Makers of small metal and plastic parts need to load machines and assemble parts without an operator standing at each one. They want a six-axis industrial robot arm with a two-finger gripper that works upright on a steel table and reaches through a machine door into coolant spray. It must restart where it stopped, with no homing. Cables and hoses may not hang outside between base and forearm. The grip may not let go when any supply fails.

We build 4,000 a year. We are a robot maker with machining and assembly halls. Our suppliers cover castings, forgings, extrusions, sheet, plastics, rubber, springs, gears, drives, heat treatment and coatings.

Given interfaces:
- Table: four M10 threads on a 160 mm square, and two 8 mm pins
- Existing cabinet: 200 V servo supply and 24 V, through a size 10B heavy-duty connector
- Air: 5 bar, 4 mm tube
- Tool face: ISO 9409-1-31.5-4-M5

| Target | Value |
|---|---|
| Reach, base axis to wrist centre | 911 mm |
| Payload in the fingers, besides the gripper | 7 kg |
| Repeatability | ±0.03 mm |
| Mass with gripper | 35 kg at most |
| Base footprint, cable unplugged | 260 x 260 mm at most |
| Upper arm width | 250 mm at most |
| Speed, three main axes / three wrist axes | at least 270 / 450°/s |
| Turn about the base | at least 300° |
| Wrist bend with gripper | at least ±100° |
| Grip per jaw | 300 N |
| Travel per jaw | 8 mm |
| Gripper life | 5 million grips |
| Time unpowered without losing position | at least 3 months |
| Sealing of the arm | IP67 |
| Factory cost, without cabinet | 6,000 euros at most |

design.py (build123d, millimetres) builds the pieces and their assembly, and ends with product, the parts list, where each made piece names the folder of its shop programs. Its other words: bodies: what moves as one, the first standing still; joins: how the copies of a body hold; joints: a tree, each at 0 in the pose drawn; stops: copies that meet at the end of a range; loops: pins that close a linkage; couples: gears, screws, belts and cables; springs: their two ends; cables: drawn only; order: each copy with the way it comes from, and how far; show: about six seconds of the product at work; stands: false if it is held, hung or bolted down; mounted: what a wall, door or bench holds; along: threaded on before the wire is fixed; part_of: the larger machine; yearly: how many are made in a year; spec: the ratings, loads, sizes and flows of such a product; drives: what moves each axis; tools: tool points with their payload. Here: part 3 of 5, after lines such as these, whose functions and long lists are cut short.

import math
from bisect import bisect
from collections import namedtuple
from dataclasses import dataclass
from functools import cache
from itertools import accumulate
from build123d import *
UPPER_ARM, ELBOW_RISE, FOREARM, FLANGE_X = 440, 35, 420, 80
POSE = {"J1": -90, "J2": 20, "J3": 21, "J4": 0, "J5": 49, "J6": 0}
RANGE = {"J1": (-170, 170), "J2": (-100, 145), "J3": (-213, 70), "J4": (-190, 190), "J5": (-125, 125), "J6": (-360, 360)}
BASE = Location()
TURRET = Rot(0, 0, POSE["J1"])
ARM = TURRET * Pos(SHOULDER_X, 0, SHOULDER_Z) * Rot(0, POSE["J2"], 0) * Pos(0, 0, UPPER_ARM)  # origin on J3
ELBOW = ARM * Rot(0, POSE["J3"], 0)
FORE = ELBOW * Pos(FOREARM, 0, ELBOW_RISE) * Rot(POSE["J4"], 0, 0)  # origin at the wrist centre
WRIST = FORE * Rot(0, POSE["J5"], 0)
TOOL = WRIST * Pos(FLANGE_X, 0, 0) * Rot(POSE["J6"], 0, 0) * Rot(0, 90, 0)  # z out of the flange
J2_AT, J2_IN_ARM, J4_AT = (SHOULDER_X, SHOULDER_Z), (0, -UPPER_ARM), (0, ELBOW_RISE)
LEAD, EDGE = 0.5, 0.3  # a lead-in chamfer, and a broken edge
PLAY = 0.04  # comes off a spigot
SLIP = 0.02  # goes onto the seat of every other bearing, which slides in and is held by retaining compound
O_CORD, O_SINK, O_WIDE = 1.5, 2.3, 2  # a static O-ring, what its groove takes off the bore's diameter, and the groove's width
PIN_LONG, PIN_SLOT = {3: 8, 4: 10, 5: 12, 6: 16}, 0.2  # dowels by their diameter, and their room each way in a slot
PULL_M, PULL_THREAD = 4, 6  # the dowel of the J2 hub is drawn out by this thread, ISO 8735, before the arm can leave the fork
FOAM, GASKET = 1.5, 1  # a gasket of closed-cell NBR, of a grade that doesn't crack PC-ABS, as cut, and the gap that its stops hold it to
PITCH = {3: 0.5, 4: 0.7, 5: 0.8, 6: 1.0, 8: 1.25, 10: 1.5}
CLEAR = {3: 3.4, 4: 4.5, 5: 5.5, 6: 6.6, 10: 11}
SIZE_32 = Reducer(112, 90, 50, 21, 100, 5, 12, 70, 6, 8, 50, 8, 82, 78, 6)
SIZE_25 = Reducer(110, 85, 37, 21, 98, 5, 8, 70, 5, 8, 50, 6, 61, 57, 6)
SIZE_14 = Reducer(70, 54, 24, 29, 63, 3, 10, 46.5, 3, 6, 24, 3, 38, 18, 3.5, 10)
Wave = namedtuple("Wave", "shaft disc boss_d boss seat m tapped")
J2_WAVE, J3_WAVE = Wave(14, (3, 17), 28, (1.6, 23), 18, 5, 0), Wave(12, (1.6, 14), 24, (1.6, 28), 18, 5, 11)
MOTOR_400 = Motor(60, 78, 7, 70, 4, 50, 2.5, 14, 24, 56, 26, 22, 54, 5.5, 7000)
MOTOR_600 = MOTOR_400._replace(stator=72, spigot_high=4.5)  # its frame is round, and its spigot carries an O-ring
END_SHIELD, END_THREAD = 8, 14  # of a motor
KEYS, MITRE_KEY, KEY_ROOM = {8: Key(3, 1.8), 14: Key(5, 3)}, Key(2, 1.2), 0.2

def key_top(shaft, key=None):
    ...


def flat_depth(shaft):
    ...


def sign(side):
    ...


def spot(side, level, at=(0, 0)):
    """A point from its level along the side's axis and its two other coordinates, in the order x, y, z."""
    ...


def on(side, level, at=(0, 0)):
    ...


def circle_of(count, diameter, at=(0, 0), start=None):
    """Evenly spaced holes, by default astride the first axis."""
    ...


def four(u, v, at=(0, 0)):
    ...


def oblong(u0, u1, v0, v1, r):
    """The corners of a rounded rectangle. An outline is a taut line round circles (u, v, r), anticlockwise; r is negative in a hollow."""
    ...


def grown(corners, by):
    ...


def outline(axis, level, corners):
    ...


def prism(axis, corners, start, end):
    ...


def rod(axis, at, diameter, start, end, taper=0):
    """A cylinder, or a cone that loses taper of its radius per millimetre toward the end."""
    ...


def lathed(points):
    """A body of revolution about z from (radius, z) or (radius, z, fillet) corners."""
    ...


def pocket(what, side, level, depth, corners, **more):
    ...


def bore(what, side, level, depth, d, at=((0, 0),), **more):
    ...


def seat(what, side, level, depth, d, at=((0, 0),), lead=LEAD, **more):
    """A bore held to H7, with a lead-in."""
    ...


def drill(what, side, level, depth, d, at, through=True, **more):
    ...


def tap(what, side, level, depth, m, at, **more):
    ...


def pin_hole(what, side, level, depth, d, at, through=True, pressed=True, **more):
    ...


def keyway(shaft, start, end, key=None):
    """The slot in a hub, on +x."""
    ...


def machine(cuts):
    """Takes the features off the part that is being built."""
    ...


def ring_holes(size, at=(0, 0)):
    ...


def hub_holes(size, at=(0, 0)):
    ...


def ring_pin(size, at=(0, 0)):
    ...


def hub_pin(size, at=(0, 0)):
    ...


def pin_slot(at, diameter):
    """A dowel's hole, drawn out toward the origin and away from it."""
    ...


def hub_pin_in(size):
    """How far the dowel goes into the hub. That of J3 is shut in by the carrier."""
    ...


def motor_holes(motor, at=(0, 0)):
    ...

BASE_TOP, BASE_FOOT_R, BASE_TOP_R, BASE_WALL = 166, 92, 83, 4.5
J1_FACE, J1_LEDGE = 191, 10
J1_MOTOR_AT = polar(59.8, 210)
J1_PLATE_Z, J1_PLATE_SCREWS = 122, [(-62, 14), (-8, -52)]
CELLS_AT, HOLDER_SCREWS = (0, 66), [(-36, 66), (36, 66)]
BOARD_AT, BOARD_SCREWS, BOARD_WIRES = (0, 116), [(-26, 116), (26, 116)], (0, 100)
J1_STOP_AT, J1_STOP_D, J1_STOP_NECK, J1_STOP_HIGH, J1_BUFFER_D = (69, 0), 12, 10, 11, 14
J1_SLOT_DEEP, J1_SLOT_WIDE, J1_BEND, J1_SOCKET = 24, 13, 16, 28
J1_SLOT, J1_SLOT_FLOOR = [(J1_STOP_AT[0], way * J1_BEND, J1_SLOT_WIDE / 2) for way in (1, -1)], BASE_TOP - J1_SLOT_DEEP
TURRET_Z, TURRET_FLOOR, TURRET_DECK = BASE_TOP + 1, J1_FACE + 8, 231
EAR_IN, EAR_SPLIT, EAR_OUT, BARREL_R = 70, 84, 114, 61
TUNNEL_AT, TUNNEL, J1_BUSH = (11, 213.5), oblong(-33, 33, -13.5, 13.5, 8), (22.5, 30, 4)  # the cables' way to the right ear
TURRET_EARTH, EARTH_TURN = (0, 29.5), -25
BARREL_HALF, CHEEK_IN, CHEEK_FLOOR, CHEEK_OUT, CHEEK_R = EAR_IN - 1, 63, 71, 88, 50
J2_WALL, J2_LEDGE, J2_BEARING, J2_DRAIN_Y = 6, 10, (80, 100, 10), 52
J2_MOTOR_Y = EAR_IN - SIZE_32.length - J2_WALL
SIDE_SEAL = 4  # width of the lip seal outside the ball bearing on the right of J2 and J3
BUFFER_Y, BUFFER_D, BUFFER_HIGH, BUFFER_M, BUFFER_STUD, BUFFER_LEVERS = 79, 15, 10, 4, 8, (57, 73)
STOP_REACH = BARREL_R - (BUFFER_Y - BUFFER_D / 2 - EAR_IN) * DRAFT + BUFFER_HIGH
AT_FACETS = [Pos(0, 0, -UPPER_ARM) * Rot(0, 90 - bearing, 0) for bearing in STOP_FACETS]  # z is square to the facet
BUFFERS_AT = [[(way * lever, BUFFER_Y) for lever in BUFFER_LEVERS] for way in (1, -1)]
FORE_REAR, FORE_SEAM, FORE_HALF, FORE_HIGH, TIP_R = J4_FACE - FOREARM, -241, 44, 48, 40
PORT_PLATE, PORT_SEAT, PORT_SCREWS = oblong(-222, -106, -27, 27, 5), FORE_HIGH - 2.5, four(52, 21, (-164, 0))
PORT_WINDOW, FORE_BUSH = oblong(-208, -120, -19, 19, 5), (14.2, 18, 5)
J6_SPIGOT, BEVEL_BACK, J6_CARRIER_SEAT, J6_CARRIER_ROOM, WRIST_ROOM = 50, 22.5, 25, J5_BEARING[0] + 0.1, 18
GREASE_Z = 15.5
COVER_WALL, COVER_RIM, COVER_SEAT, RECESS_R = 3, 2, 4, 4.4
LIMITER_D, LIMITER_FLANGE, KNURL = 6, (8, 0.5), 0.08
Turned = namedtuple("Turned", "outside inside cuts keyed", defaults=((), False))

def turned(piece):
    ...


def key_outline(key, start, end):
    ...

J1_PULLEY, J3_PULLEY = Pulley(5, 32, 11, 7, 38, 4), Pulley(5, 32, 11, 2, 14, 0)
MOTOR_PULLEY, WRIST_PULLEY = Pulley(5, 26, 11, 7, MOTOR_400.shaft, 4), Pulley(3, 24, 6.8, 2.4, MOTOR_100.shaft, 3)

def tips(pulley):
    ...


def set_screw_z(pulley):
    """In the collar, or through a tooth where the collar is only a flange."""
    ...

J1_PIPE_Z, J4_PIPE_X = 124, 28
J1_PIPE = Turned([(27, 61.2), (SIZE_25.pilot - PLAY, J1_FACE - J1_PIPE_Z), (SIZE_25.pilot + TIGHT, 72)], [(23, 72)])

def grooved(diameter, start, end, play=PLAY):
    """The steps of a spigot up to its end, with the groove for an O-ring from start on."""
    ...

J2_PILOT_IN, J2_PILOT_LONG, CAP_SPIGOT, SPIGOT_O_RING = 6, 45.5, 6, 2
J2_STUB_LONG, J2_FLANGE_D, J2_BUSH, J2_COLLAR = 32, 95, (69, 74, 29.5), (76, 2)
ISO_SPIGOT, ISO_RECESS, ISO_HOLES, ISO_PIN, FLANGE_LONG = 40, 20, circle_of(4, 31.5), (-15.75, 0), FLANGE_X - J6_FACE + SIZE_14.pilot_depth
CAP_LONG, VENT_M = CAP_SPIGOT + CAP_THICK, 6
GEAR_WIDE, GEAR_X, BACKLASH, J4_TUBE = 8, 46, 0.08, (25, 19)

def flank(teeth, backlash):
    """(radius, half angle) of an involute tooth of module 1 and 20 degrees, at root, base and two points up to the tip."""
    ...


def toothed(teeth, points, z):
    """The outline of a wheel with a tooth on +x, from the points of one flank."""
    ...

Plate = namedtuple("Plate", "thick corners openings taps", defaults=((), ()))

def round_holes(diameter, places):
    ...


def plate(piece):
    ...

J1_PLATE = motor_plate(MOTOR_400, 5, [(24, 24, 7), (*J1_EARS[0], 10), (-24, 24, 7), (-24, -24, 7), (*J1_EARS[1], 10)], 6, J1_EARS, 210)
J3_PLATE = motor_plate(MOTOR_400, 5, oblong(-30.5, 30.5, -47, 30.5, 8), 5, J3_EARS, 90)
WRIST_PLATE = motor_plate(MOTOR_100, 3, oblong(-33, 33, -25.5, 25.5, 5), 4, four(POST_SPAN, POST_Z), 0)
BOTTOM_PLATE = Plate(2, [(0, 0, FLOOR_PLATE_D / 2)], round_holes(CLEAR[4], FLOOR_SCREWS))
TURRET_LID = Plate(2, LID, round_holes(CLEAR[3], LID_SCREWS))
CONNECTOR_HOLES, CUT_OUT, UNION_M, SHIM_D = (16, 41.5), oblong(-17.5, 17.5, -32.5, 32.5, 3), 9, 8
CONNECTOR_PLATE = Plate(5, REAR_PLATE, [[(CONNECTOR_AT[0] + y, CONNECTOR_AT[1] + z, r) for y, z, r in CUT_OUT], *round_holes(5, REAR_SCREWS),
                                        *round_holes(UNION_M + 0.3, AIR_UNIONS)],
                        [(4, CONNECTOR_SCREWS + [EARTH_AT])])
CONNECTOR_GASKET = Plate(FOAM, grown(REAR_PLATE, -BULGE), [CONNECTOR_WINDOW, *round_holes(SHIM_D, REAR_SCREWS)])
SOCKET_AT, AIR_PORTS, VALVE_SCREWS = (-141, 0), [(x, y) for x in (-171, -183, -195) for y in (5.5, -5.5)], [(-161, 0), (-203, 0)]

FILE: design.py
PORTS = Plate(3, PORT_PLATE, round_holes(CLEAR[4], PORT_SCREWS) + round_holes(CLEAR[3], VALVE_SCREWS) + round_holes(16.3, [SOCKET_AT])
              + round_holes(CLEAR[5], AIR_PORTS) + round_holes(3, [(-135, 23)]))
PORT_GASKET = Plate(FOAM, PORT_PLATE, [PORT_WINDOW, *round_holes(SHIM_D, PORT_SCREWS)])
LANE, PAD_SLOT = 4.6, 3.6  # pitch of the cables, and the slot that squeezes the thinnest of them
CABLE_PAD = Plate(8, [*grown(TUNNEL[:2], 0.9), *((way * (TUNNEL[0][0] + TUNNEL[0][2] - 0.1), PAD_SLOT / 2 + 1, 1) for way in (-1, 1))])  # two grip the cables in the tunnel
BOARD = Plate(1.6, oblong(-31, 31, -12, 12, 2), round_holes(3.2, [(x, 0) for x, z in BOARD_SCREWS]))
SPACER = 6


def make_j1_motor_plate():
    return plate(J1_PLATE)


def make_j3_motor_plate():
    return plate(J3_PLATE)


def make_wrist_motor_plate():
    return plate(WRIST_PLATE)


def make_bottom_plate():
    return plate(BOTTOM_PLATE)


def make_turret_lid():
    return plate(TURRET_LID)


def make_connector_plate():
    return plate(CONNECTOR_PLATE)


def make_connector_gasket():
    return plate(CONNECTOR_GASKET)


def make_port_plate():
    return plate(PORTS)


def make_port_gasket():
    return plate(PORT_GASKET)


def make_cable_pad():
    return plate(CABLE_PAD)


def make_backup_board():
    return plate(BOARD)


# ---------------------------------------------------------------- gripper
# Drawn open, in the tool's frame: z out of the flange, the jaws travel along y. A milled piece is an outline along an axis, and its cuts.
Milled = namedtuple("Milled", "axis corners start end cuts")
LID_END, BODY_END, FLOOR_END, RAIL_END, FINGER_ROOT, FINGER_END = 12, 60, 76, 99, 100, 150
GRIP_PLATE, TIE_SCREWS, TIE_SEAT = oblong(-34, 34, -42, 42, 5), four(23, 32), 84
CYLINDER, ROOF, STROKE, JAW_STROKE, ROD_D, WEDGE_TOP, WEDGE_END = 50, 17, 12, 8, 12, 64, 87
JAW_HALF, JAW_IN, JAW_OUT, JAW_PIN, RIBS, RIB = 11, 9, 40, (16, 82), (80, 87, 94), 3
FINGER_IN, FINGER_SCREWS, FINGER_SEAT = 15, [(7, 33), (-7, 33)], 106
SIDE_PORT_Z, SENSOR_Z, SENSOR_SCREWS, WEDGE_PLUG_Z = 46, 67, (-22, 16), 69
# Pins locate body, floor and rails, and short screws keep them together, so that the gripper comes off its lid as a unit.
LID_PINS, RAIL_PINS, RAIL_PIN_ENDS = [(0, 34), (0, -34)], four(24, 20), (54, 84)
UNIT_SCREWS, UNIT_SEAT, RAIL_SCREW = [(9, 34), (-9, -34)], 67, (23, 0)
SPRING_ROOM, SPRING_Z, GLAND_Z, GLAND_FLANGE, GLAND_NECK, ROD_SEAL = 41, 15, 54, (54, 1.5), 18, (ROD_D, 18, 3.5)

GRIPPER_LID = Milled("Z", GRIP_PLATE, -2, LID_END, [
    bore("screw recesses", "+Z", LID_END, 7, 9.5, ISO_HOLES), drill("flange screw holes", "+Z", 5, 5, CLEAR[5], ISO_HOLES),
    tap("tie screw threads", "+Z", LID_END, 9, 5, TIE_SCREWS), pin_hole("holes for the body's pins", "+Z", LID_END, 6.5, 4, LID_PINS, through=False),
    seat("seat for the tool flange", "-Z", -2, 2, ISO_SPIGOT), pin_hole("pin hole", "-Z", 0, 6, 5, [ISO_PIN], through=False)])
GRIPPER_BODY = Milled("Z", oblong(-32, 32, -40, 40, 4), LID_END, BODY_END, [
    bore("recess for the gland", "+Z", BODY_END, GLAND_FLANGE[1], GLAND_FLANGE[0] + 0.4),
    seat("cylinder", "+Z", BODY_END - GLAND_FLANGE[1], BODY_END - GLAND_FLANGE[1] - ROOF, CYLINDER, lead=1),
    bore("seat of the spring", "+Z", ROOF, ROOF - SPRING_Z, SPRING_ROOM), drill("tie screw holes", "+Z", BODY_END, BODY_END - LID_END, CLEAR[5], TIE_SCREWS),
    tap("floor threads", "+Z", BODY_END, 8.5, 4, UNIT_SCREWS), pin_hole("rail pin holes", "+Z", BODY_END, 7, 4, RAIL_PINS, through=False, pressed=False),
    pin_hole("lid pin hole", "-Z", LID_END, 5, 4, LID_PINS[:1], through=False, pressed=False),
    pocket("lid pin slot", "-Z", LID_END, 5, pin_slot(LID_PINS[1], 4 + SLIP)),
    tap("closing port, which runs on under the piston's rim", "+X", 32, 11, 5, [(0, ROOF)]),
    tap("opening port", "+Y", 40, 40 - CYLINDER / 2 + 0.5, 5, [(0, SIDE_PORT_Z)], through=True),
    tap("pilot port", "+X", 32, 32 - CYLINDER / 2 + 0.5, 5, [(0, SIDE_PORT_Z)], through=True),
    *[pocket("sensor groove", side, 32 * sign(side), 1.5, oblong(y - 2, y + 2, LID_END - 5, BODY_END + 5, 1.5)) for side in ("-X", "+X") for y in (-22, 22)]])
GRIPPER_FLOOR = Milled("Z", GRIP_PLATE, BODY_END, FLOOR_END, [
    pocket("room for the wedge", "+Z", FLOOR_END, FLOOR_END - WEDGE_TOP + 0.5, oblong(-5, 5, -25, 25, 4)),
    bore("way for the gland's neck", "+Z", FLOOR_END, FLOOR_END - BODY_END, GLAND_NECK + 0.5, through=True),
    drill("tie screw holes", "+Z", FLOOR_END, FLOOR_END - BODY_END, CLEAR[5], TIE_SCREWS),
    bore("screw recesses", "+Z", FLOOR_END, FLOOR_END - UNIT_SEAT, 8, UNIT_SCREWS), drill("screw holes", "+Z", UNIT_SEAT, UNIT_SEAT - BODY_END, CLEAR[4], UNIT_SCREWS),
    tap("rail threads", "+Z", FLOOR_END, 9.5, 4, [RAIL_SCREW, (-RAIL_SCREW[0], 0)]), pin_hole("rail pin holes", "+Z", FLOOR_END, FLOOR_END - BODY_END, 4, RAIL_PINS),
    tap("sensor threads", "-X", -34, 6, 3, [(y, SENSOR_Z) for y in SENSOR_SCREWS]), tap("grease hole", "+Y", 42, 17.5, 4, [(0, WEDGE_PLUG_Z)], through=True)])
GUIDE_RAIL = Milled("Z", oblong(JAW_HALF + 0.05, 30, -40, 40, 1), FLOOR_END, RAIL_END, [
    bore("screw recesses", "+Z", RAIL_END, RAIL_END - TIE_SEAT, 10, [*TIE_SCREWS[::3], RAIL_SCREW]),
    drill("tie screw holes", "+Z", TIE_SEAT, TIE_SEAT - FLOOR_END, CLEAR[5], TIE_SCREWS[::3]),
    drill("screw hole", "+Z", TIE_SEAT, TIE_SEAT - FLOOR_END, CLEAR[4], [RAIL_SCREW]),
    pin_hole("pin holes", "-Z", FLOOR_END, 9, 4, RAIL_PINS[::3], through=False, pressed=False),
    *[pocket("guide groove", "-X", JAW_HALF + 0.05, RIB + 0.2, oblong(-45, 45, z - RIB / 2 - 0.05, z + RIB / 2 + 0.05, 1.25)) for z in RIBS]])  # square flanks
JAW = Milled("Z", oblong(-JAW_HALF - RIB, JAW_HALF + RIB, JAW_IN, JAW_OUT, 0.5), FLOOR_END + 0.2, FINGER_ROOT, [
    pocket("fork for the wedge", "+Z", FINGER_ROOT, FINGER_ROOT - FLOOR_END, oblong(-4.1, 4.1, 0, 32, 3)),
    tap("finger threads", "+Z", FINGER_ROOT, 8, 4, FINGER_SCREWS),
    *[pocket("land between ribs", side, (JAW_HALF + RIB) * sign(side), RIB, oblong(JAW_IN - 5, JAW_OUT + 5, low + RIB / 2, high - RIB / 2, 1.5))
      for side in ("+X", "-X") for low, high in zip((RIBS[0] - 9, *RIBS), (*RIBS, RIBS[-1] + 10))],
    pin_hole("pin hole", "+X", JAW_HALF + RIB, 2 * (JAW_HALF + RIB), 5, [JAW_PIN])])
WEDGE = Milled("X", oblong(-21, 21, WEDGE_TOP, WEDGE_END, 2), -4, 4, [
    *[pocket("sloping slide", "+X", 4, 8.2, [(way * (JAW_PIN[0] + 0.2), JAW_PIN[1] + 0.3, 2.55),
                                             (way * (JAW_PIN[0] - JAW_STROKE - 0.2), JAW_PIN[1] - STROKE - 0.3, 2.55)]) for way in (1, -1)],
    pocket("notch for the screw's head", "+X", 4, 8.2, oblong(-6, 6, WEDGE_END - 5, WEDGE_END + 6, 2)),
    drill("screw hole", "+Z", WEDGE_END - 5, WEDGE_END - 5 - WEDGE_TOP, CLEAR[4], [(0, 0)])])
FINGER = Milled("X", [(JAW_OUT - 1, FINGER_ROOT + 1, 1), (JAW_OUT - 1, FINGER_SEAT + 2, 1), (27, FINGER_END - 3, 3), (FINGER_IN + 1, FINGER_END - 1, 1),
                      (FINGER_IN + 1, FINGER_ROOT + 1, 1)], -13, 13, [
    pocket("notch for the screws", "+Z", FINGER_END, FINGER_END - FINGER_SEAT, oblong(-11, 11, 27.5, 55, 5)),
    drill("screw holes", "+Z", FINGER_SEAT, FINGER_SEAT - FINGER_ROOT, CLEAR[4], FINGER_SCREWS)])
SENSOR_BRACKET = Plate(3, oblong(-33, 25, -7, 7, 2), round_holes(CLEAR[3], [(y, 0) for y in SENSOR_SCREWS]))
FINGER_PAD, PAD_Z = Plate(2, oblong(-12, 12, -14, 14, 2)), 134
# The piston is a cup, which holds the spring that keeps the jaws shut without air.
PISTON_RING, PISTON_GROOVE, PISTON_CUP, PISTON_LONG = (44, 3), (44.9, 8, 12), 21, WEDGE_TOP - ROOF
PISTON = Turned([(47, 5), (CYLINDER - 0.1, PISTON_GROOVE[1]), PISTON_GROOVE[::2], (CYLINDER - 0.1, 15), (47, 24), (24, GLAND_Z - STROKE - ROOF),
                 (ROD_D - 0.06, PISTON_LONG)], [(SPRING_ROOM, PISTON_CUP), (0, PISTON_LONG)], [tap("wedge thread", "+Z", PISTON_LONG, 9, 4, [(0, 0)])])
GLAND_LONG = WEDGE_TOP - 0.5 - GLAND_Z
GLAND = Turned([*grooved(CYLINDER, 1, BODY_END - GLAND_FLANGE[1] - GLAND_Z), (GLAND_FLANGE[0], BODY_END - GLAND_Z), (GLAND_NECK, GLAND_LONG)],
               [ROD_SEAL[1:], (ROD_D, GLAND_LONG)])
SPRING_OUTER, SPRING_WIRE, SPRING_FITTED, SPRING_FREE, SPRING_COILS = 40, 3.5, ROOF + PISTON_CUP - SPRING_Z, 54, 3  # 325 N open, 199 N shut


def milled(piece):
    with BuildPart() as part:
        extrude(Face(outline(piece.axis, piece.start, piece.corners)), piece.end - piece.start, dir=spot(piece.axis, 1))
        machine(piece.cuts)
    return part.part


def make_gripper_lid():
    return milled(GRIPPER_LID)


def make_gripper_body():
    return milled(GRIPPER_BODY)


def make_gripper_floor():
    return milled(GRIPPER_FLOOR)


def make_guide_rail():
    return milled(GUIDE_RAIL)


def make_jaw():
    return milled(JAW)


def make_wedge():
    return milled(WEDGE)


def make_finger():
    return milled(FINGER)


def make_sensor_bracket():
    return plate(SENSOR_BRACKET)


def make_piston():
    return turned(PISTON)


def make_gland():
    return turned(GLAND)


def make_finger_pad():
    return plate(FINGER_PAD)


def make_closing_spring():
    return sleeve(SPRING_OUTER - 2 * SPRING_WIRE, SPRING_OUTER, SPRING_FITTED)


# ---------------------------------------------------------------- bought parts
HEADS = {"ISO4762": {3: (5.5, 3, 2.5), 4: (7, 4, 3), 5: (8.5, 5, 4), 6: (10, 6, 5), 10: (16, 10, 8)},  # across, high, key
         "ISO7380": {3: (5.7, 1.65, 2), 4: (7.6, 2.2, 2.5)}, "ISO4017": {4: (7, 2.8, 0), 5: (8, 3.5, 0)},
         "ISO4026": {3: (0, 0, 1.5), 4: (0, 0, 2), 5: (0, 0, 2.5), 8: (0, 0, 4)}}
BEARING_SPLIT, BORE_UNDER = 0.32, 0.005  # how much of a ball bearing's section is its inner ring, and how far its bore is under size
STRETCH = 0.97  # the bore of a rubber sleeve, by the diameter that it grips
GAP = 0.1  # between the parts of a bought unit that turn on each other


def hexagon(across, start, end):
    return prism("Z", [(*at, 0) for at in circle_of(6, across / math.cos(math.pi / 6), start=0)], start, end)

@cache
def screw(standard):
    kind, size = standard.split()[:2]
    m, long = (int(n) for n in size[1:].split("x"))
    (across, high, key), tip = HEADS[kind][m], 0.12 * m
    head = {"ISO4762": [(across / 2, 0), (across / 2, 0.9 * high), (0.45 * across, high)],
            "ISO7380": [(across / 2, 0), (across / 2, 0.15 * high), (0.38 * across, 0.7 * high), (0.24 * across, high)]}.get(kind)
    with BuildPart() as part:
        add(lathed([(0, -long), (m / 2 - tip, -long), (m / 2, tip - long), (m / 2, 0), *(head or []), (0, high if head else 0)]))
        add(hexagon(key, high - 0.5 * m * (0.8 if kind == "ISO7380" else 1), high) if key else hexagon(across, 0, high),
            mode=Mode.SUBTRACT if key else Mode.ADD)
    return part.part


@cache
def sleeve(inside, outside, long):
    with BuildPart() as part:
        add(lathed([(inside / 2, 0), (outside / 2, 0), (outside / 2, long), (inside / 2, long)]))
    return part.part


@cache
def bearing_ring(size, outer):
    """A bore is drawn in the middle of its tolerance."""
    seat, race = (size[1] if outer else size[0] - BORE_UNDER) / 2, (size[0] + BEARING_SPLIT * (size[1] - size[0]) + GAP * outer) / 2
    corner, middle, ball = seat + math.copysign(EDGE, race - seat), size[2] / 2, (size[1] - size[0]) / 6
    ridge = [(race, middle + ball), (race + ball, middle), (race, middle - ball)] * (size[0] > 25)
    with BuildPart() as ring:
        add(lathed([(race, 0), (corner, 0), (seat, EDGE), (seat, size[2] - EDGE), (corner, size[2]), (race, size[2]), *ridge]))
    return ring.part


@cache
def oil_seal(shaft, housing, wide):
    """Its open side, at z = 0, faces the grease."""
    a, b = shaft / 2, housing / 2
    lip = min((b - a) / 6, 1)
    with BuildPart() as part:
        add(lathed([(b, 0), (b, wide), (a + lip, wide), (a, wide / 2), (a, 0.6), (a + 1.2 * lip, 0.6), (a + 2 * lip, wide - 1.2), (b - 1.5 * lip, wide - 1.2),
                    (b - 1.5 * lip, 0)]))
    return part.part


@cache
def e_clip(groove, outside, thick):
    with BuildPart() as part:
        add(sleeve(groove, outside, thick))
        add(prism("Z", oblong(0, outside, -0.43 * groove, 0.43 * groove, 0), 0, thick), mode=Mode.SUBTRACT)
    return part.part


def flatted(diameter, start, end, play=0.0):
    """A round with one flat, on +x."""
    return rod("Z", (0, 0), diameter + play, start, end) - prism("Z", oblong(diameter / 2 - flat_depth(diameter) + play, 40, -20, 20, 0), start, end)


@cache
def reducer_ring(size):
    """One spline and the crossed roller bearing's outer race. The hub's face is z = 0, the input side toward -z."""
    back, top, r = -size.length, size.ring - size.length, size.hub / 2 + GAP
    face, race, cup = back + size.spigot, back + size.spigot + 4, size.chamber / 2 + 1 + GAP
    spigot = [(cup, face + 1.5), (cup, back + 1.5)], [(J6_SPIGOT / 2 - PLAY / 2, back), (J6_SPIGOT / 2 - PLAY / 2, face)]
    inside, outside = spigot if size.spigot else ([], [])
    with BuildPart() as ring:
        add(lathed([(size.opening / 2, back), *outside, (size.od / 2 - PLAY / 2, face), (size.od / 2 - PLAY / 2, top), (r, top), (r, race + 4),
                    (r + 2, race + 2), (r, race), (r, face + 1.5), *inside, (size.opening / 2, back + 1.5)]))
        add([rod("Z", at, CLEAR[size.ring_m], face, top) for at in ring_holes(size)], mode=Mode.SUBTRACT)
        add(prism("Z", pin_slot(*ring_pin(size), size.ring_m), face, face + size.ring_m + 1), mode=Mode.SUBTRACT)
        if size is SIZE_14:
            add([sleeve(size.od - 1, size.od + 1, 0.6).moved(Pos(0, 0, face + z)) for z in (6, 13)], mode=Mode.SUBTRACT)
            add([rod("Z", (0, GREASE_Z), 2.5, back, back + 1.5), rod("Y", (0, face + 9.8), 4, size.od / 2 - 1, size.od)], mode=Mode.SUBTRACT)
    return ring.part


def hub_thread(size):
    """Through the boss of a cup, or blind in a solid hub."""
    return size.pilot_depth if size.hub_circle < size.chamber else min(2 * size.hub_m + 4, size.length - size.spigot - 6.5)


@cache
def reducer_hub(size):
    """The other spline, and the inner race."""
    back, r, race = 1.5 + GAP + size.spigot - size.length, size.hub / 2, 4 + size.spigot - size.length
    with BuildPart() as hub:
        add(lathed([(size.chamber / 2, back), (r, back), (r, race + GAP / 2), (r + 2, race + 2), (r, race + 4 - GAP / 2), (r, -LEAD), (r - LEAD, 0),
                    (size.pilot / 2 + LEAD, 0), (size.pilot / 2, -LEAD), (size.pilot / 2, -size.pilot_depth), (size.chamber / 2, -size.pilot_depth)]))
        if size.spigot:
            add(sleeve(size.chamber, size.chamber + 2, size.spigot).moved(Pos(0, 0, back - size.spigot)))
        add([rod("Z", at, size.hub_m, -hub_thread(size), 0) for at in hub_holes(size)], mode=Mode.SUBTRACT)
        add(prism("Z", pin_slot(*hub_pin(size), size.hub_m), -hub_pin_in(size) - LEAD, 0), mode=Mode.SUBTRACT)
    return hub.part


def hollow_wave_generator(size, tube, inside, reach):
    """On a hollow shaft of its own that reaches out at the back."""
    back, front = 1.5 + GAP / 2 - size.length, -size.pilot_depth - GAP / 2
    with BuildPart() as part:
        add(rod("Z", (0, 0), size.chamber - GAP, back, front))
        add(flatted(tube - PLAY / 2, -reach, -size.length - 4) + rod("Z", (0, 0), tube - PLAY / 2, -size.length - 4, back))
        add(rod("Z", (0, 0), inside, -reach, 0), mode=Mode.SUBTRACT)
    return part.part


def wave_generator(size, wave):
    """Its blind bore has a keyway for a motor's shaft, or a flat."""
    disc, boss, end = [z - size.length for z in wave.disc], [z - size.length for z in wave.boss], wave.seat - size.length
    hole = (end, boss[1]) if wave.tapped else (boss[0], end)
    with BuildPart() as part:
        add([rod("Z", (0, 0), size.chamber - GAP, *disc), rod("Z", (0, 0), wave.boss_d, *boss)])
        add([rod("Z", (0, 0), wave.shaft, *hole), keyway(wave.shaft, *hole)] if wave is J2_WAVE else flatted(wave.shaft, *hole), mode=Mode.SUBTRACT)
        add(rod("Z", (0, 0), wave.m, end - wave.tapped, end) if wave.tapped else rod("Z", (0, 0), CLEAR[wave.m], end, boss[1]), mode=Mode.SUBTRACT)
    return part.part


@cache
def parallel_key(shaft, key, start, end):
    """As it lies in its shaft, on +x."""
    with BuildPart() as part:
        add(prism("X", grown(key_outline(key, start, end), -0.005), shaft / 2 - key.sunk, key_top(shaft, key)))
    return part.part


def motor_length(motor):
    return motor.stator + motor.brake + motor.encoder


def motor_socket(motor):
    """Where the cable plugs in, on the encoder's -x side."""
    return -motor.tail / 2, 0, motor.plug - motor_length(motor)


def motor_case(motor, start, end):
    """Square, with its corners drawn in past the screw heads."""
    half = motor.square / 2 - 1
    return prism("Z", oblong(-half, half, -half, half, 1), start, end) & prism("Z",
            [(*at, 1) for at in circle_of(4, (motor.circle - 2.1 * motor.m - 2.4) * math.sqrt(2), start=0)], start, end)


@cache
def motor_stator(motor):
    half = motor.square / 2
    with BuildPart() as stator:
        add(prism("Z", oblong(-half, half, -half, half, 1), -motor.flange, 0) & rod("Z", (0, 0), motor.corner, -motor.flange, 0))
        add(motor_case(motor, -motor.stator, -motor.flange) & rod("Z", (0, 0), motor.tail + 2, -200, 0))
        if motor is not MOTOR_600:
            add(motor_case(motor, END_SHIELD - motor.stator, -motor.flange))
        add(rod("Z", (0, 0), motor.spigot - PLAY, 0, motor.spigot_high))
        add([rod("Z", at, CLEAR[motor.m], -motor.flange, 0) for at in motor_holes(motor)], mode=Mode.SUBTRACT)
        add([rod("Z", (0, 0), motor.shaft + GAP / 2, -motor.stator, motor.spigot_high),
             rod("Z", (0, 0), 0.6 * motor.square + 0.8, 4 - motor.stator - GAP, -motor.flange + GAP)], mode=Mode.SUBTRACT)
    return stator.part


@cache
def motor_rotor(motor):
    with BuildPart() as rotor:
        add([rod("Z", (0, 0), motor.shaft - PLAY / 2, -motor.stator - motor.brake - 4, motor.shaft_length),
             rod("Z", (0, 0), 0.6 * motor.square, 4 - motor.stator, -motor.flange)])
        add(parallel_key(motor.shaft, KEYS[motor.shaft], 5, motor.shaft_length - 1))
        if motor is MOTOR_600:
            add(rod("Z", (0, 0), J2_WAVE.m, motor.shaft_length - END_THREAD, motor.shaft_length), mode=Mode.SUBTRACT)
    return rotor.part


@cache
def motor_brake(motor):
    with BuildPart() as brake:
        add(motor_case(motor, -motor.stator - motor.brake, -motor.stator) & rod("Z", (0, 0), motor.tail + 2, -200, 0))
        add(rod("Z", (0, 0), motor.shaft + GAP / 2, -200, 0), mode=Mode.SUBTRACT)
    return brake.part


@cache
def motor_encoder(motor):
    end, (x, y, z) = -motor_length(motor), motor_socket(motor)
    with BuildPart() as encoder:
        add(lathed([(0, end), (motor.tail / 2 - 1, end, 3), (motor.tail / 2 - 1, end + motor.encoder), (motor.shaft / 2 + 0.5, end + motor.encoder),
                    (motor.shaft / 2 + 0.5, end + motor.encoder - 5), (0, end + motor.encoder - 5)]))
        add(prism("X", oblong(-30, 30, end - 1, end + motor.encoder - 1.5, 0), x + 6, -40), mode=Mode.SUBTRACT)
        add(rod("X", (y, z), 9, x + 7, x))
    return encoder.part


@cache
def belt(first, second, span, wide):
    """Shown by its back and the land between its teeth; it runs from the origin toward +x."""
    lap = [(0, 0, tips(first) / 2), (span, 0, tips(second) / 2)]
    with BuildPart() as band:
        extrude(Face(outline("Z", 0, grown(lap, 0.35 * first.pitch)), [outline("Z", 0, lap)]), wide, dir=(0, 0, 1))
    return band.part


BEVEL_TEETH, BEVEL_SCREW_Z, BEVEL_HUB = 18, 16, 8


@cache
def bevel_gear():
    """A mitre gear of module 1 with its cone's apex at the origin."""
    r, lean = BEVEL_TEETH / 2, math.sqrt(0.5)
    cone = [(rho * lean, r + (r / lean - rho) * lean, half / lean) for rho, half in flank(BEVEL_TEETH / lean, 1.5 * BACKLASH)]
    with BuildPart() as gear:
        add(Solid.make_loft([toothed(BEVEL_TEETH, [(radius * z / height, half) for radius, height, half in cone], z) for z in (5, 11)], ruled=True))
        (tip, tip_z, _), (root, root_z, _) = cone[-1], cone[0]
        add(lathed([(0, 0.75 * root_z), (0.75 * root, 0.75 * root_z), (0.75 * (tip + 0.5), 0.75 * (tip_z - 0.5)), (tip + 0.5, tip_z - 0.5),
                    (root - 0.8, root_z + 0.8), (0, root_z + 0.8)]), mode=Mode.INTERSECT)
        add(lathed([(0, root_z), (7.5, root_z + 0.2), (BEVEL_HUB, root_z + 2), (BEVEL_HUB, BEVEL_BACK - 2), (6.3, BEVEL_BACK), (0, BEVEL_BACK)]))
        add([rod("Z", (0, 0), 8, 0, BEVEL_BACK), keyway(8, 0, BEVEL_BACK, MITRE_KEY), rod("X", (0, BEVEL_SCREW_Z), 3, 0, 9)], mode=Mode.SUBTRACT)
    return gear.part


def robot_connector():
    """Bulkhead housing with its insert and two latch levers, which lie folded back."""
    with BuildPart() as part:
        add([prism("Z", oblong(-21.5, 21.5, -46.5, 46.5, 4), 0, 3), prism("Z", oblong(-20, 20, -36.5, 36.5, 4), 3, 20),
             prism("Z", grown(CUT_OUT, -0.5), -12, 0)])
        for way in (1, -1):
            add([rod("X", (way * 24, 12), 6, -23, 23), rod("X", (way * 55, 15), 5, -23, 23)])
            add([prism("X", [(way * 24, 12, 6), (way * 55, 15, 3.5)], x, x + 1.5) for x in (-23, 21.5)])
        add([prism("Z", grown(CUT_OUT, -0.5), 16, 20), *[rod("Z", at, CLEAR[4], 0, 3) for at in four(*CONNECTOR_HOLES)]], mode=Mode.SUBTRACT)
    return part.part


ELBOW_FITTING, THROTTLE_TUBE = (7, 12), (4.5, 18)  # how high and how far out the tube is taken


@cache
def air_fitting(across, high, m, thread):
    with BuildPart() as part:
        add([hexagon(across, 0, 4), rod("Z", (0, 0), across - 0.5, 4, high), rod("Z", (0, 0), m, -thread, 0)])
        add(rod("Z", (0, 0), 2.4, -thread, high), mode=Mode.SUBTRACT)
    return part.part


@cache
def air_elbow(thread_long=8):
    """Its tube leaves toward -y."""
    with BuildPart() as part:
        add([hexagon(8, 0, 3), rod("Z", (0, 0), 7.5, 3, ELBOW_FITTING[0] + 4), rod("Y", (0, ELBOW_FITTING[0]), 7, 0, -ELBOW_FITTING[1]),
             rod("Z", (0, 0), 5, -thread_long, 0)])
        add([rod("Z", (0, 0), 2.6, -thread_long, ELBOW_FITTING[0] + 2), rod("Y", (0, ELBOW_FITTING[0]), 2.4, 0, -ELBOW_FITTING[1])], mode=Mode.SUBTRACT)
    return part.part


@cache
def hex_nut(m, across, high):
    with BuildPart() as part:
        add(hexagon(across, 0, high))
        add(rod("Z", (0, 0), m, 0, high), mode=Mode.SUBTRACT)
    return part.part


@cache
def ring_terminal():
    with BuildPart() as part:
        add([prism("Z", [(0, 0, 4), (8, 0, 2)], 0, 0.8), rod("X", (0, 2), 4, 7, 14)])
        add(rod("Z", (0, 0), 4.3, 0, 0.8), mode=Mode.SUBTRACT)
    return part.part


@cache
def cable_bush(inside, outside, long, lip=3):
    """It is pushed in up to its lip, at z = 0, and is drawn as wide as it is when free."""
    a, b = inside / 2, outside / 2 + 0.1
    with BuildPart() as part:
        add(lathed([(a, -long), (b, -long), (b, 0), (b + lip, 0), (b + lip, 2), (a + 2, 2), (a, -1)]))
    return part.part


@cache
def mouth_guard(inside, outside):
    """A round rubber lip, stretched over the end of a pipe at z = 0."""
    a, b = inside / 2, STRETCH * outside / 2
    with BuildPart() as part:
        add(lathed([(b, -4), (b + 2, -4), (b + 2, 3, 1), (a, 3, 2), (a, 0), (b, 0)]))
    return part.part


@cache
def stud(diameter, high):
    """A plain rubber round, from z = 0 down."""
    with BuildPart() as part:
        add(rod("Z", (0, 0), diameter, 0, -high))
    return part.part


@cache
def stop_buffer():
    with BuildPart() as part:
        add(lathed([(0, -BUFFER_STUD), (BUFFER_M / 2, -BUFFER_STUD), (BUFFER_M / 2, 0), (BUFFER_D / 2, 0), (BUFFER_D / 2, BUFFER_HIGH, 1), (0, BUFFER_HIGH)]))
    return part.part


@cache
def limiter():
    """It stands on the casting at z = 0."""
    high, (flange, thick) = GASKET + COVER_SEAT, LIMITER_FLANGE
    with BuildPart() as part:
        add([sleeve(4.3, LIMITER_D, high), sleeve(4.3, flange, thick).moved(Pos(0, 0, high))])
    return part.part


def vent_plug():
    """Its membrane lies in the head, and isn't drawn"""
    with BuildPart() as part:
        add([hexagon(10, 0, 3.5), rod("Z", (0, 0), VENT_M, -7, 0)])
        add(rod("Z", (0, 0), 2.5, -7, 2), mode=Mode.SUBTRACT)
    return part.part


@cache
def p_clip(grips, band, wide, m, offset, nut=0):
    """Its screw stands at the origin, and its loop lies toward -x. It may have a clinch nut of that height."""
    centre = (-offset, grips / 2 + band)
    with BuildPart() as part:
        add([rod("Y", centre, grips + 2 * band, -wide / 2, wide / 2), prism("Z", oblong(-offset, m + 0.5, -wide / 2, wide / 2, 1), 0.0, 2 * band)])
        add([rod("Y", centre, grips, -wide, wide), rod("Z", (0, 0), CLEAR[m], 0, 2 * band)], mode=Mode.SUBTRACT)
        if nut:
            add(sleeve(m, 2 * m, nut).moved(Pos(0, 0, 2 * band)))
    return part.part


CHECK_LONG = 24


def check_valve():
    """Drawn open. Its pilot tube leaves toward -x, and its hand vent looks toward +x."""
    with BuildPart() as part:
        add([hexagon(8, 0, 4), rod("Z", (0, 0), 12, 4, 18), rod("Z", (0, 0), 7.5, 18, CHECK_LONG), rod("Z", (0, 0), 5, -5, 0),
             rod("X", (0, ELBOW_FITTING[0]), 7, 0, -ELBOW_FITTING[1]), rod("X", (0, 13), 4, 0, 8)])
        add([rod("Z", (0, 0), 2.4, -5, CHECK_LONG), rod("X", (0, ELBOW_FITTING[0]), 2.4, -4, -ELBOW_FITTING[1])], mode=Mode.SUBTRACT)
    return part.part


def exhaust_valve():
    with BuildPart() as part:
        add([rod("Z", (0, 0), 5, -5, 0), prism("Z", oblong(-9, 9, -11, 11, 2), 0, 9), hexagon(16, 9, 14), rod("Z", (0, 0), 10, 14, 17),
             rod("X", (0, THROTTLE_TUBE[0]), 8, 0, THROTTLE_TUBE[1])])
        add([rod("Z", (0, 0), 2.6, -5, THROTTLE_TUBE[0] + 2), rod("X", (0, THROTTLE_TUBE[0]), 2.4, 0, THROTTLE_TUBE[1])], mode=Mode.SUBTRACT)
    return part.part


CELL_D, CELL_LONG, CELL_PLACES, CELL_FLOOR, CAP_TOP = 26.2, 50, four(14, 14), -19, 33.5  # IEC LR14


def cell_holder():
    with BuildPart() as part:
        add([prism("Z", oblong(-29, 29, -29, 29, 14), CELL_FLOOR - 3, 26), prism("Z", oblong(-41, 41, -8, 8, 4), 0, 3)])
        add([rod("Z", at, CELL_D + 0.2, CELL_FLOOR, 26) for at in CELL_PLACES] + [rod("Z", (x, 0), CLEAR[3], 0, 3) for x, z in HOLDER_SCREWS]
            + [rod("Z", (0, 0), 4, 16, 26)], mode=Mode.SUBTRACT)
    return part.part


def cell_cap():
    with BuildPart() as part:
        add(prism("Z", oblong(-29, 29, -29, 29, 14), 26, CAP_TOP))
        add([rod("Z", at, CELL_D + 0.2, 26, CELL_FLOOR + CELL_LONG) for at in CELL_PLACES] + [rod("Z", (0, 0), CLEAR[4], 26, CAP_TOP)], mode=Mode.SUBTRACT)
    return part.part


@cache
def cell():
    with BuildPart() as part:
        add([rod("Z", (0, 0), CELL_D, 0, CELL_LONG - 1.5), rod("Z", (0, 0), 7, CELL_LONG - 1.5, CELL_LONG)])
    return part.part


def tool_socket():
    """Twelve-pole panel socket with its screw cap on; it is held by the nut under the plate."""
    with BuildPart() as part:
        add([hexagon(21, 0, 3), lathed([(0, 3), (8.5, 3), (8.5, 6), (10.5, 6), (10.5, 14, 1.5), (0, 14)]), rod("Z", (0, 0), 16, -16, 0)])
    return part.part


def valve_block():
    with BuildPart() as part:
        add([prism("Z", oblong(-207, -157, -14, 14, 4), -17, 0), prism("Z", oblong(-206, -196, -5, 5, 1), -23, -16)])  # the pressure switch hangs under it
        add([rod("Z", at, 3, -7, 0) for at in VALVE_SCREWS] + [rod("Z", at, 5, -7, 0) for at in AIR_PORTS], mode=Mode.SUBTRACT)
    return part.part


def o_ring(groove, housing, cord):
    """As fitted: stretched into its groove and squeezed by its housing."""
    with BuildPart() as part:
        add(Solid.make_torus((groove + housing) / 4, cord / 2))
    return part.part


@cache
def dowel(diameter, long):
    with BuildPart() as part:
        add(lathed([(0, 0), (diameter / 2 - LEAD, 0), (diameter / 2, LEAD), (diameter / 2, long - LEAD), (diameter / 2 - LEAD, long), (0, long)]))
    return part.part


def pull_dowel(diameter, long):
    with BuildPart() as part:
        add(dowel(diameter, long))
        add(rod("Z", (0, 0), PULL_M, long - PULL_THREAD, long), mode=Mode.SUBTRACT)
    return part.part


# ---------------------------------------------------------------- where everything goes
PIECES, PLACES, SHAPES = {}, {}, {}  # by the piece's name: its entry in product, the (body, place) of each copy, and how it is drawn
YELLOW, BLACK, STEEL, ALUMINIUM, RUBBER = "#f7d000 paint", "#161616 paint", "steel", "aluminium", "black rubber"
YELLOW_PLASTIC, BLACK_PLASTIC, BLACK_STEEL, BLACK_ANODISED = "#f7d000 plastic", "#161616 plastic", "blackened steel", "#1a1c1a anodised aluminium"
HARD_ANODISED = "#55534c anodised aluminium"
CAST = "aluminium A356"
BAR = "aluminium 6061-T6"
SHAFT_STEEL = "alloy steel 42CrMo4"
SHEET = "mild steel S235"
LIGHT_SHEET = "aluminium 5052-H32"
NITRILE = "rubber NBR"
STAINLESS, FLIP = "stainless steel 304", Rot(180, 0, 0)


def fit(name, entry, shape, body, places):
    """Enters copies of a piece, and gives their names."""
    PIECES[name], SHAPES[name], first = entry, shape, len(PLACES.setdefault(name, []))
    PLACES[name] += [(body, place) for place in places]
    return [f"{name}-{first + k + 1}" for k in range(len(places))]


def made(name, material, finish, body, *places, **more):
    folder = name.lower().replace(" ", "_")
    return fit(name, {"folder": folder, "material": material, "finish": finish, **more}, globals()["make_" + folder], body, places)


def bought(name, what, shape, body, *places, **more):
    return fit(name, {"bought": what, **more}, shape, body, places)


def screws(name, standard, body, frame, points=((0, 0),), side="+Z", level=0, finish=BLACK_STEEL, **more):
    """Every screw but those of the moulded covers goes in with thread lock, which also seals the threads that pass into oil, grease or the open."""
    return bought(name, standard, lambda: screw(standard), body, *[frame * on(side, level, at) for at in points], finish=finish, **more)


def thread(m, start, end, male=False, pitch=None):
    return {"male": male, "d": m, "pitch": pitch or PITCH[m], "from": list(start), "to": list(end)}


def where(frame, *point):
    return (frame * Pos(*point)).position


def way(frame, side):
    return (frame * Pos(spot(side, sign(side)))).position - frame.position


def put(copies, frame=BASE, side="+Z", travel=60):
    return {"put": copies, "from": way(frame, side), "travel": travel}


def drive_in(copies):
    """The step that brings screws or pins in along their own axis."""
    name, number = copies[0].rsplit("-", 1)
    return put(copies, PLACES[name][int(number) - 1][1], "+Z", 14 + int(PIECES[name]["bought"].split()[1].split("x")[1]))


def group(name, steps, *how, **path):
    return [{"group": name, "steps": [{"put": steps[0]}, *steps[1:]]}, {"put": ["@" + name], **path} if path else put(["@" + name], *how)]


JOINS, JOINTS, COUPLES, ORDER, MOTORS, AT_WRIST_MOTORS = [], [], [], [], {}, {}


def hinge(name, parent, child, frame, side="+Z", **more):
    JOINTS.append({"name": name, "type": "hinge", "on": parent, "moves": child, "at": frame.position, "axis": way(frame, side), **more})


def main_axis(name, parent, child, frame, side):
    hinge(name, parent, child, frame, side, range=[end - POSE[name] for end in RANGE[name]])


def servo(axis, motor, watts, newton_metres, grams, body, frame, rotor_frame=None):
    """A servo motor's four parts. Its rotor is a body that turns on the link."""
    what = (f"AC servo motor {watts} W 200 V, to {motor.rpm} rpm, {motor.square} mm flange, keyed shaft with oil seal, "
            f"24 V spring brake {newton_metres} N m and absolute encoder")
    end = {"threads": [thread(J2_WAVE.m, (0, 0, motor.shaft_length), (0, 0, motor.shaft_length - END_THREAD))]} if motor is MOTOR_600 else {}
    parts = [bought(f"Servo {watts} W {part}", what, lambda shape=shape: shape(motor), *place, finish=finish, grams=round(grams * share), **more)[0]
             for part, shape, place, finish, share, more in (
                 ("stator", motor_stator, (body, frame), "#202020 paint", 0.53, {}),
                 ("rotor", motor_rotor, (f"{axis} rotor", rotor_frame or frame), STEEL, 0.22, end),
                 ("brake", motor_brake, (body, frame), "#404040 paint", 0.2, {}), ("encoder", motor_encoder, (body, frame), "#c01818 plastic", 0.05, {}))]
    hinge(f"{axis} rotor", body, f"{axis} rotor", frame)
    MOTORS[axis] = parts
    return parts


def strain_wave(axis, size, what, grams, ring_at, hub_at, wave_at, wave):
    """A hat's flexspline is fast to the ring, a cup's to the hub. Both faces are bedded on liquid gasket, which isn't drawn"""
    ring, hub = ("circular spline", "flexspline") if "cup" in what else ("flexspline", "circular spline")
    taps = [thread(size.hub_m, (*at, 0), (*at, -hub_thread(size))) for at in hub_holes(size)]
    what, more = f"strain wave reducer {what}, with crossed roller bearing", {}
    shape = lambda: wave_generator(size, wave) if isinstance(wave, Wave) else hollow_wave_generator(size, *wave)
    if isinstance(wave, Wave) and wave.tapped:
        more["threads"] = [thread(wave.m, (0, 0, wave.seat - size.length), (0, 0, wave.seat - size.length - wave.tapped))]
    return (bought(f"{axis} {ring} ring", what, lambda: reducer_ring(size), *ring_at, finish=BLACK_STEEL, grams=grams[0])
            + bought(f"{axis} {hub} hub", what, lambda: reducer_hub(size), *hub_at, finish=STEEL, grams=grams[1], threads=taps)
            + bought(f"{axis} wave generator", what, shape, *wave_at, finish=STEEL, grams=grams[2], **more))


def rubber(name, what, shape, body, places, on_piece, grams, finish=RUBBER, material=NITRILE):
    """Rubber parts that hold by their own squeeze."""
    copies = bought(name, what, shape, body, *places, finish=finish, material=material, grams=grams)
    JOINS.extend([copy, *on_piece, "press"] for copy in copies)
    return copies


def lip_seal(name, size, body, frame, housing, kind="oil seal", bite=0):
    """The lip of one that holds pressure is drawn free, so much under its rod."""
    return rubber(name, kind + " {:g}x{:g}x{:g} NBR".format(*size), lambda: oil_seal(size[0] - bite, *size[1:]), body, [frame], housing, size[1] // 6)


def static_seal(name, inside, housing, body, frame, z):
    """An O-ring in the groove that begins at z."""
    return bought(name, f"ORING {inside}x{O_CORD}", lambda: o_ring(housing - O_SINK, housing, O_CORD), body, frame * Pos(0, 0, z + O_WIDE / 2))


def dowels(d, long, body, frame, points, side, level, pressed_in=()):
    """The step that sets dowels in, up to that level."""
    copies = bought(f"Dowel {d}x{long}", f"ISO2338 {d}x{long}", lambda: dowel(d, long), body,
                    *[frame * on(side, level, at) * Pos(0, 0, -long) for at in points])
    JOINS.extend([copy, *pressed_in, "press"] for copy in copies if pressed_in)
    return put(copies, frame, side)


def ring_dowel(size, body, frame, housing):
    return dowels(size.ring_m, PIN_LONG[size.ring_m], body, frame, ring_pin(size), "+Z", size.ring_m + size.spigot - size.length, housing)


def hub_dowel(size, body, frame, side, pressed_in=()):
    """In a fork it goes in from outside, once the hub is in place."""
    m, sunk = size.hub_m, hub_pin_in(size)
    return dowels(m, PIN_LONG[m], body, frame, hub_pin(size), side, PIN_LONG[m] - sunk if side == "+Z" else -sunk, pressed_in)


def reducer_fixing(axis, size, long, body, frame, housing):
    """The steps that screw a reducer's ring down and press its oil seal in."""
    bolts = screws(f"{axis} ring screw", f"ISO4762 M{size.ring_m}x{long}", body, frame, ring_holes(size), level=size.ring - size.length)
    seal = lip_seal(f"{axis} oil seal", (size.hub, size.od, size.seal), body, frame * Pos(0, 0, -1 - size.seal), housing)
    return [drive_in(bolts), put(seal, frame, "+Z", 20)]


def ball_bearing(number, size, frame, outer_body, inner_body, housing, bonded=False):
    """The small ones have C3 clearance and are pressed on their shafts only. A large one that nothing shuts in is bonded in its seat as they are."""
    standard = size[0] <= 25
    what, name = f"BEARING {number}" if standard else f"sealed ball bearing {number} 2RS, {size[0]}x{size[1]}x{size[2]}", f"Bearing {number}"
    rings = bought(f"{name} outer ring", what, lambda: bearing_ring(size, True), outer_body, frame, finish=STEEL) + bought(f"{name} inner ring", what,
            lambda: bearing_ring(size, False), inner_body, frame, finish=STEEL)
    JOINS.append([rings[0], housing[0], "glue" if standard or bonded else "press"])
    return rings


def set_screw(m, long, bears_at, body, frame, z):
    """The step that screws it down on a key or a flat."""
    return put(screws(f"Set screw M{m}x{long}", f"ISO4026 M{m}x{long}", body, frame, [(0, z)], "+X", bears_at + long), frame, "+X", 30)


def shaft_key(shaft, key, ends, body, frame):
    """The step that lays a key in its shaft."""
    size = f"{key.wide}x{key.wide}x{ends[1] - ends[0]}"
    return put(bought(f"Key {size}", f"parallel key DIN 6885 A {size}", lambda: parallel_key(shaft, key, *ends), body, frame, finish=STEEL,
                      material="steel C45", grams=round(key.wide**2 * (ends[1] - ends[0]) / 140, 1)), frame, "+X", 40)


def plated_motor(motor, parts, plate_copy, body, frame):
    """The steps that screw a motor to its plate."""
    bolts = screws(f"Motor screw M{motor.m}", f"ISO4762 M{motor.m}x{12 if motor.m == 4 else 8}", body, frame, motor_holes(motor), "-Z", -motor.flange)
    return [parts, put(plate_copy, frame, "+Z", 40), drive_in(bolts)]


def keyed_pulley(axis, name, pulley, frame):
    """A motor's pulley, and the step of its set screw."""
    return (made(name, BAR, ALUMINIUM, f"{axis} rotor", frame),
            set_screw(pulley.m, 6 if pulley.m == 4 else 4, key_top(pulley.bore), f"{axis} rotor", frame, set_screw_z(pulley)))


def toothed_belt(axis, small, large, body, start, end, side, level, frame, wheels, drive):
    """Endless, and tightened by sliding the motor's plate. Its two pulleys have their flanges on opposite sides."""
    span, wide = math.dist(start, end), 9 if small.pitch == 5 else 6
    length = small.pitch * round((2 * span + small.pitch * (small.teeth + large.teeth) / 2) / small.pitch)
    place = frame * Plane(spot(side, level, start), spot(side, 0, end) - spot(side, 0, start), spot(side, sign(side))).location
    band = bought(f"{axis} belt", f"toothed belt HTD {length}-{small.pitch}M-{wide}", lambda: belt(small, large, span, wide), body, place, finish=RUBBER,
                  material="rubber CR", grams=round(length * wide * small.pitch / 1200))
    COUPLES.append({"follows": f"{axis} rotor", "drive": drive, "between": wheels, "belt": band[0]})
    return band


RING, HUB, WAVE = range(3)


def unit(axis, follows, ratio, parts, output):
    COUPLES.append({"follows": follows, "drive": axis, "ratio": ratio, "between": [parts[WAVE], parts[output]], "unit": True})


def bush(axis, size, body, frame, housing, *lip):
    """A split rubber bush that guards the harness from an edge; a narrow one grips it too."""
    return rubber(f"{axis} cable bush", "split cable bush {:g} x {:g} x {:g}".format(*size), lambda: cable_bush(*size, *lip), body, [frame], housing,
                  size[1] // 6)


def pipe_guard(axis, pipe, body, frame, copy):
    size = pipe.inside[0][0], pipe.outside[0][0]
    return put(rubber(f"{axis} pipe guard", "rubber end bush for pipe {1:g} x {0:g}".format(*size), lambda: mouth_guard(*size), body, [frame], copy, 1),
               frame, "+Z", 130)


def serrated_washer(body, frame):
    return put(bought("Earth washer", "serrated lock washer M4, DIN 6798 A", lambda: sleeve(4.3, 8, 0.8), body, frame, finish="zinc steel",
                      material="spring steel", grams=0.3), frame, "+Z", 40)


def earth_terminal(body, frame):
    """The steps that lay an earth lead's terminal on a washer that bites into the metal"""
    return [serrated_washer(body, frame), put(bought("Earth terminal", "ring terminal M4 for 1.5 mm2", ring_terminal, body, frame * Pos(0, 0, 0.8),
                                                     finish="zinc steel", material="copper", grams=1), frame, "+Z", 40)]


def bonded(body, frame):
    return [*earth_terminal(body, frame), put(screws("Bonding screw", "ISO4762 M4x10", body, frame, level=1.6, finish="zinc steel"), frame, "+Z", 45)]


def grease_plugs(body, frame, points, side, level):
    return drive_in(screws("Grease plug", "ISO4017 M4x4", body, frame, points, side, level, "zinc steel"))


def spacers(name, long, body, *places):
    return bought(name, f"spacer 3.2 x 6 x {long}", lambda: sleeve(3.2, 6, long), body, *places, finish="brass", material="brass C360", grams=round(long / 6))


def shims(body, frame, places):
    """Stops for a flat plate: they lie captive in the holes of its gasket."""
    return bought("Gasket stop", "shim ring 4 x 8 x 1, DIN 988", lambda: sleeve(4.2, SHIM_D, GASKET), body, *[frame * Pos(*at, 0) for at in places],
                  finish=STEEL, material=STAINLESS, grams=0.3)


def covered(name, material, finish, body, frame, holes, standard, seat_level, screw_finish=BLACK_STEEL):
    """The steps that close an opening with gasket, cover and screws."""
    sheet, lid = made(f"{name} gasket", "foam NBR", RUBBER, body, frame), made(f"{name} cover", material, finish, body, frame)
    steps = [put(lid, frame)]
    if material == "PC-ABS":  # thread lock would crack it, so its screws have a nylon patch and go in dry
        sleeves = bought("Compression limiter", f"knurled flanged compression limiter for M4, {LIMITER_D} x {GASKET + COVER_SEAT}", limiter, body,
                         *[frame * Pos(*at, -GASKET) for at in holes], finish="chrome", material="brass C360", grams=0.7)
        JOINS.extend([copy, *lid, "press"] for copy in sleeves)
        steps, seat_level = group(f"{lid[0]} with its sleeves", [lid, put(sleeves, frame, "+Z", 50)], frame), seat_level + LIMITER_FLANGE[1]
    return [put(sheet, frame), *steps, drive_in(screws(f"{name} cover screw", standard, body, frame, holes, level=seat_level, finish=screw_finish))]


main_axis("J1", "base", "turret", TURRET * Pos(0, 0, J1_FACE), "+Z")
main_axis("J2", "turret", "upper arm", ARM * Pos(0, 0, -UPPER_ARM), "+Y")
main_axis("J3", "upper arm", "elbow", ELBOW, "+Y")
main_axis("J4", "elbow", "forearm", FORE * Pos(FORE_REAR, 0, 0), "+X")
main_axis("J5", "forearm", "wrist", WRIST, "+Y")
main_axis("J6", "wrist", "flange", TOOL, "+Z")

# J1: motor upright in the rear housing, belt, hollow reducer in the collar
base = made("Base", CAST, BLACK, "base", BASE)
AT_J1, AT_J1_PLATE = on("+Z", J1_FACE), on("+Z", J1_PLATE_Z - J1_PLATE.thick, J1_MOTOR_AT)
AT_J1_MOTOR, J1_BELT_Z = AT_J1_PLATE * Rot(0, 0, -90), J1_PLATE_Z - J1_PLATE.thick + MOTOR_400.shaft_length - MOTOR_PULLEY.wide
AT_SHAFT_END, AT_J1_PULLEY = Pos(0, 0, MOTOR_400.shaft_length) * FLIP, on("+Z", J1_BELT_Z)
steps = plated_motor(MOTOR_400, servo("J1", MOTOR_400, 400, 1.3, 1400, "base", AT_J1_MOTOR), made("J1 motor plate", SHEET, "zinc steel", "base", AT_J1_PLATE),
                     "base", AT_J1_MOTOR)
j1_small, grub = keyed_pulley("J1", "Motor pulley", MOTOR_PULLEY, AT_J1_MOTOR * AT_SHAFT_END)
j1_large = made("J1 pulley", BAR, ALUMINIUM, "J1 input", AT_J1_PULLEY)
band = toothed_belt("J1", MOTOR_PULLEY, J1_PULLEY, "base", J1_MOTOR_AT, (0, 0), "+Z", J1_BELT_Z + 1, BASE, j1_small + j1_large, "J1 input")
ORDER += [{"put": base},
          *group("J1 motor", [*steps, put(j1_small, BASE, "+Z", 40), grub, put(band, BASE, "+Z", 20)],
                 path=[[0, 0, -0.6], [-J1_MOTOR_AT[0] / 2, -J1_MOTOR_AT[1] / 2, 0], [0, 0, -160]]),
          drive_in(screws("J1 plate screw", "ISO4762 M6x16", "base", BASE, J1_PLATE_SCREWS, "-Z", J1_PLATE_Z - J1_PLATE.thick))]
j1 = strain_wave("J1", SIZE_25, "size 25 hollow shaft 80:1", (560, 560, 400), ("base", AT_J1), ("turret", TURRET * AT_J1), ("J1 input", AT_J1),
                 (J1_PULLEY.bore, 29, J1_FACE - J1_BELT_Z))
hinge("J1 input", "base", "J1 input", AT_J1 * Pos(0, 0, -20))
unit("J1", "J1 input", 81, j1, HUB)
stop_pin = made("J1 stop pin", SHAFT_STEEL, BLACK_STEEL, "base", on("+Z", J1_SLOT_FLOOR - J1_SOCKET, J1_STOP_AT))
j1_buffer = rubber("J1 buffer", f"rubber buffer sleeve {J1_STOP_NECK} x {J1_BUFFER_D} x {J1_STOP_HIGH}, 90 Shore A",
                   lambda: sleeve(STRETCH * J1_STOP_NECK, J1_BUFFER_D, J1_STOP_HIGH), "base", [on("+Z", BASE_TOP, J1_STOP_AT)], stop_pin, 1)
ORDER += [ring_dowel(SIZE_25, "base", AT_J1, base),
          *group("J1 reducer", [j1, put(j1_large, BASE, "-Z", 30),
                                set_screw(4, 6, J1_PULLEY.bore / 2 - flat_depth(J1_PULLEY.bore), "J1 input", AT_J1_PULLEY, set_screw_z(J1_PULLEY))],
                 BASE, "+Z", 80),
          *reducer_fixing("J1", SIZE_25, 30, "base", AT_J1, base), put(stop_pin, BASE, "+Z", 85), put(j1_buffer)]
turret, j1_pipe = made("Turret", CAST, YELLOW, "turret", TURRET), made("J1 pipe", BAR, ALUMINIUM, "turret", on("+Z", J1_PIPE_Z))
JOINS += [[*j1_pipe, *turret, "press"], [*stop_pin, *base, "press"]]
AT_TURRET_EARTH = TURRET * Pos(*TURRET_EARTH, TURRET_FLOOR + 1) * Rot(0, 0, EARTH_TURN)
ORDER += [*group("turret", [turret, put(j1_pipe, BASE, "-Z", 50), hub_dowel(SIZE_25, "turret", TURRET * AT_J1, "-Z", turret)], BASE, "+Z", 90),
          put(screws("J1 output screw", "ISO4762 M5x20", "turret", TURRET, hub_holes(SIZE_25), level=TURRET_FLOOR)),
          put(bush("J1", J1_BUSH, "turret", TURRET * Pos(0, 0, TURRET_FLOOR + 1), turret)),
          pipe_guard("J1", J1_PIPE, "turret", on("-Z", J1_PIPE_Z), j1_pipe), *bonded("turret", AT_TURRET_EARTH)]
pads = made("Cable pad", NITRILE, RUBBER, "turret", *[TURRET * on("-Y", -EAR_IN - 1.5, TUNNEL_AT) * Rot(0, 0, turn) for turn in (0, 180)])
JOINS += [[pad, *turret, "glue"] for pad in pads]
ORDER += [put(pads, TURRET, "-Y", 30)]

# J2: motor and reducer on the axis inside the barrel; the hollow stub on the right slides out of its bearing to free the motor
# The reducer runs in oil, which is filled in up to the axis at the cap's vent plug and let out under the barrel.
# The motor's O-ring and shaft seal, the oil seal on the hub and the O-rings of pilot and cap close its room.
arm, AT_J2 = made("Upper arm", CAST, YELLOW, "upper arm", ARM), ARM * on("+Y", EAR_IN, J2_IN_ARM)
AT_J2_OUTPUT, AT_J2_BEARING = TURRET * on("+Y", EAR_IN, J2_AT), TURRET * on("-Y", J2_BEARING[2] + SIDE_SEAL - BARREL_HALF, J2_AT)
AT_J2_WAVE = AT_J2 * Rot(0, 0, 90)
AT_J2_MOTOR, AT_J2_PILOT = AT_J2_WAVE * Pos(0, 0, J2_MOTOR_Y - EAR_IN), AT_J2_OUTPUT * Pos(0, 0, -J2_PILOT_IN)
AT_J2_FLANGE = AT_J2_BEARING * Pos(0, 0, J2_STUB_LONG)
j2 = strain_wave("J2", SIZE_32, "size 32 high-torque cup 120:1, oil lubricated", (530, 610, 480), ("upper arm", AT_J2), ("turret", AT_J2_OUTPUT),
                 ("J2 rotor", AT_J2_WAVE), J2_WAVE)
j2_bearing = ball_bearing(6816, J2_BEARING, AT_J2_BEARING, "upper arm", "turret", arm)
j2_seal = lip_seal("J2 right seal", (*J2_BEARING[:2], SIDE_SEAL), "upper arm", AT_J2_BEARING * Pos(0, 0, J2_BEARING[2]), arm)
j2_pilot = made("J2 pilot", BAR, ALUMINIUM, "turret", AT_J2_PILOT)
j2_stub = made("J2 stub", BAR, HARD_ANODISED, "turret", AT_J2_BEARING)

AT_J2_BUFFERS = [ARM * frame * on("-Z", STOP_REACH, at) for frame, places in zip(AT_FACETS, BUFFERS_AT) for at in places]
j2_buffers = bought("J2 buffer", f"polyurethane stop buffer {BUFFER_D} x {BUFFER_HIGH}, 95 Shore A, on a steel disc with stud M{BUFFER_M} x {BUFFER_STUD}",
                    stop_buffer, "upper arm", *AT_J2_BUFFERS, finish=YELLOW_PLASTIC, material="TPU", grams=4,
                    threads=[thread(BUFFER_M, (0, 0, 0), (0, 0, -BUFFER_STUD), True)])
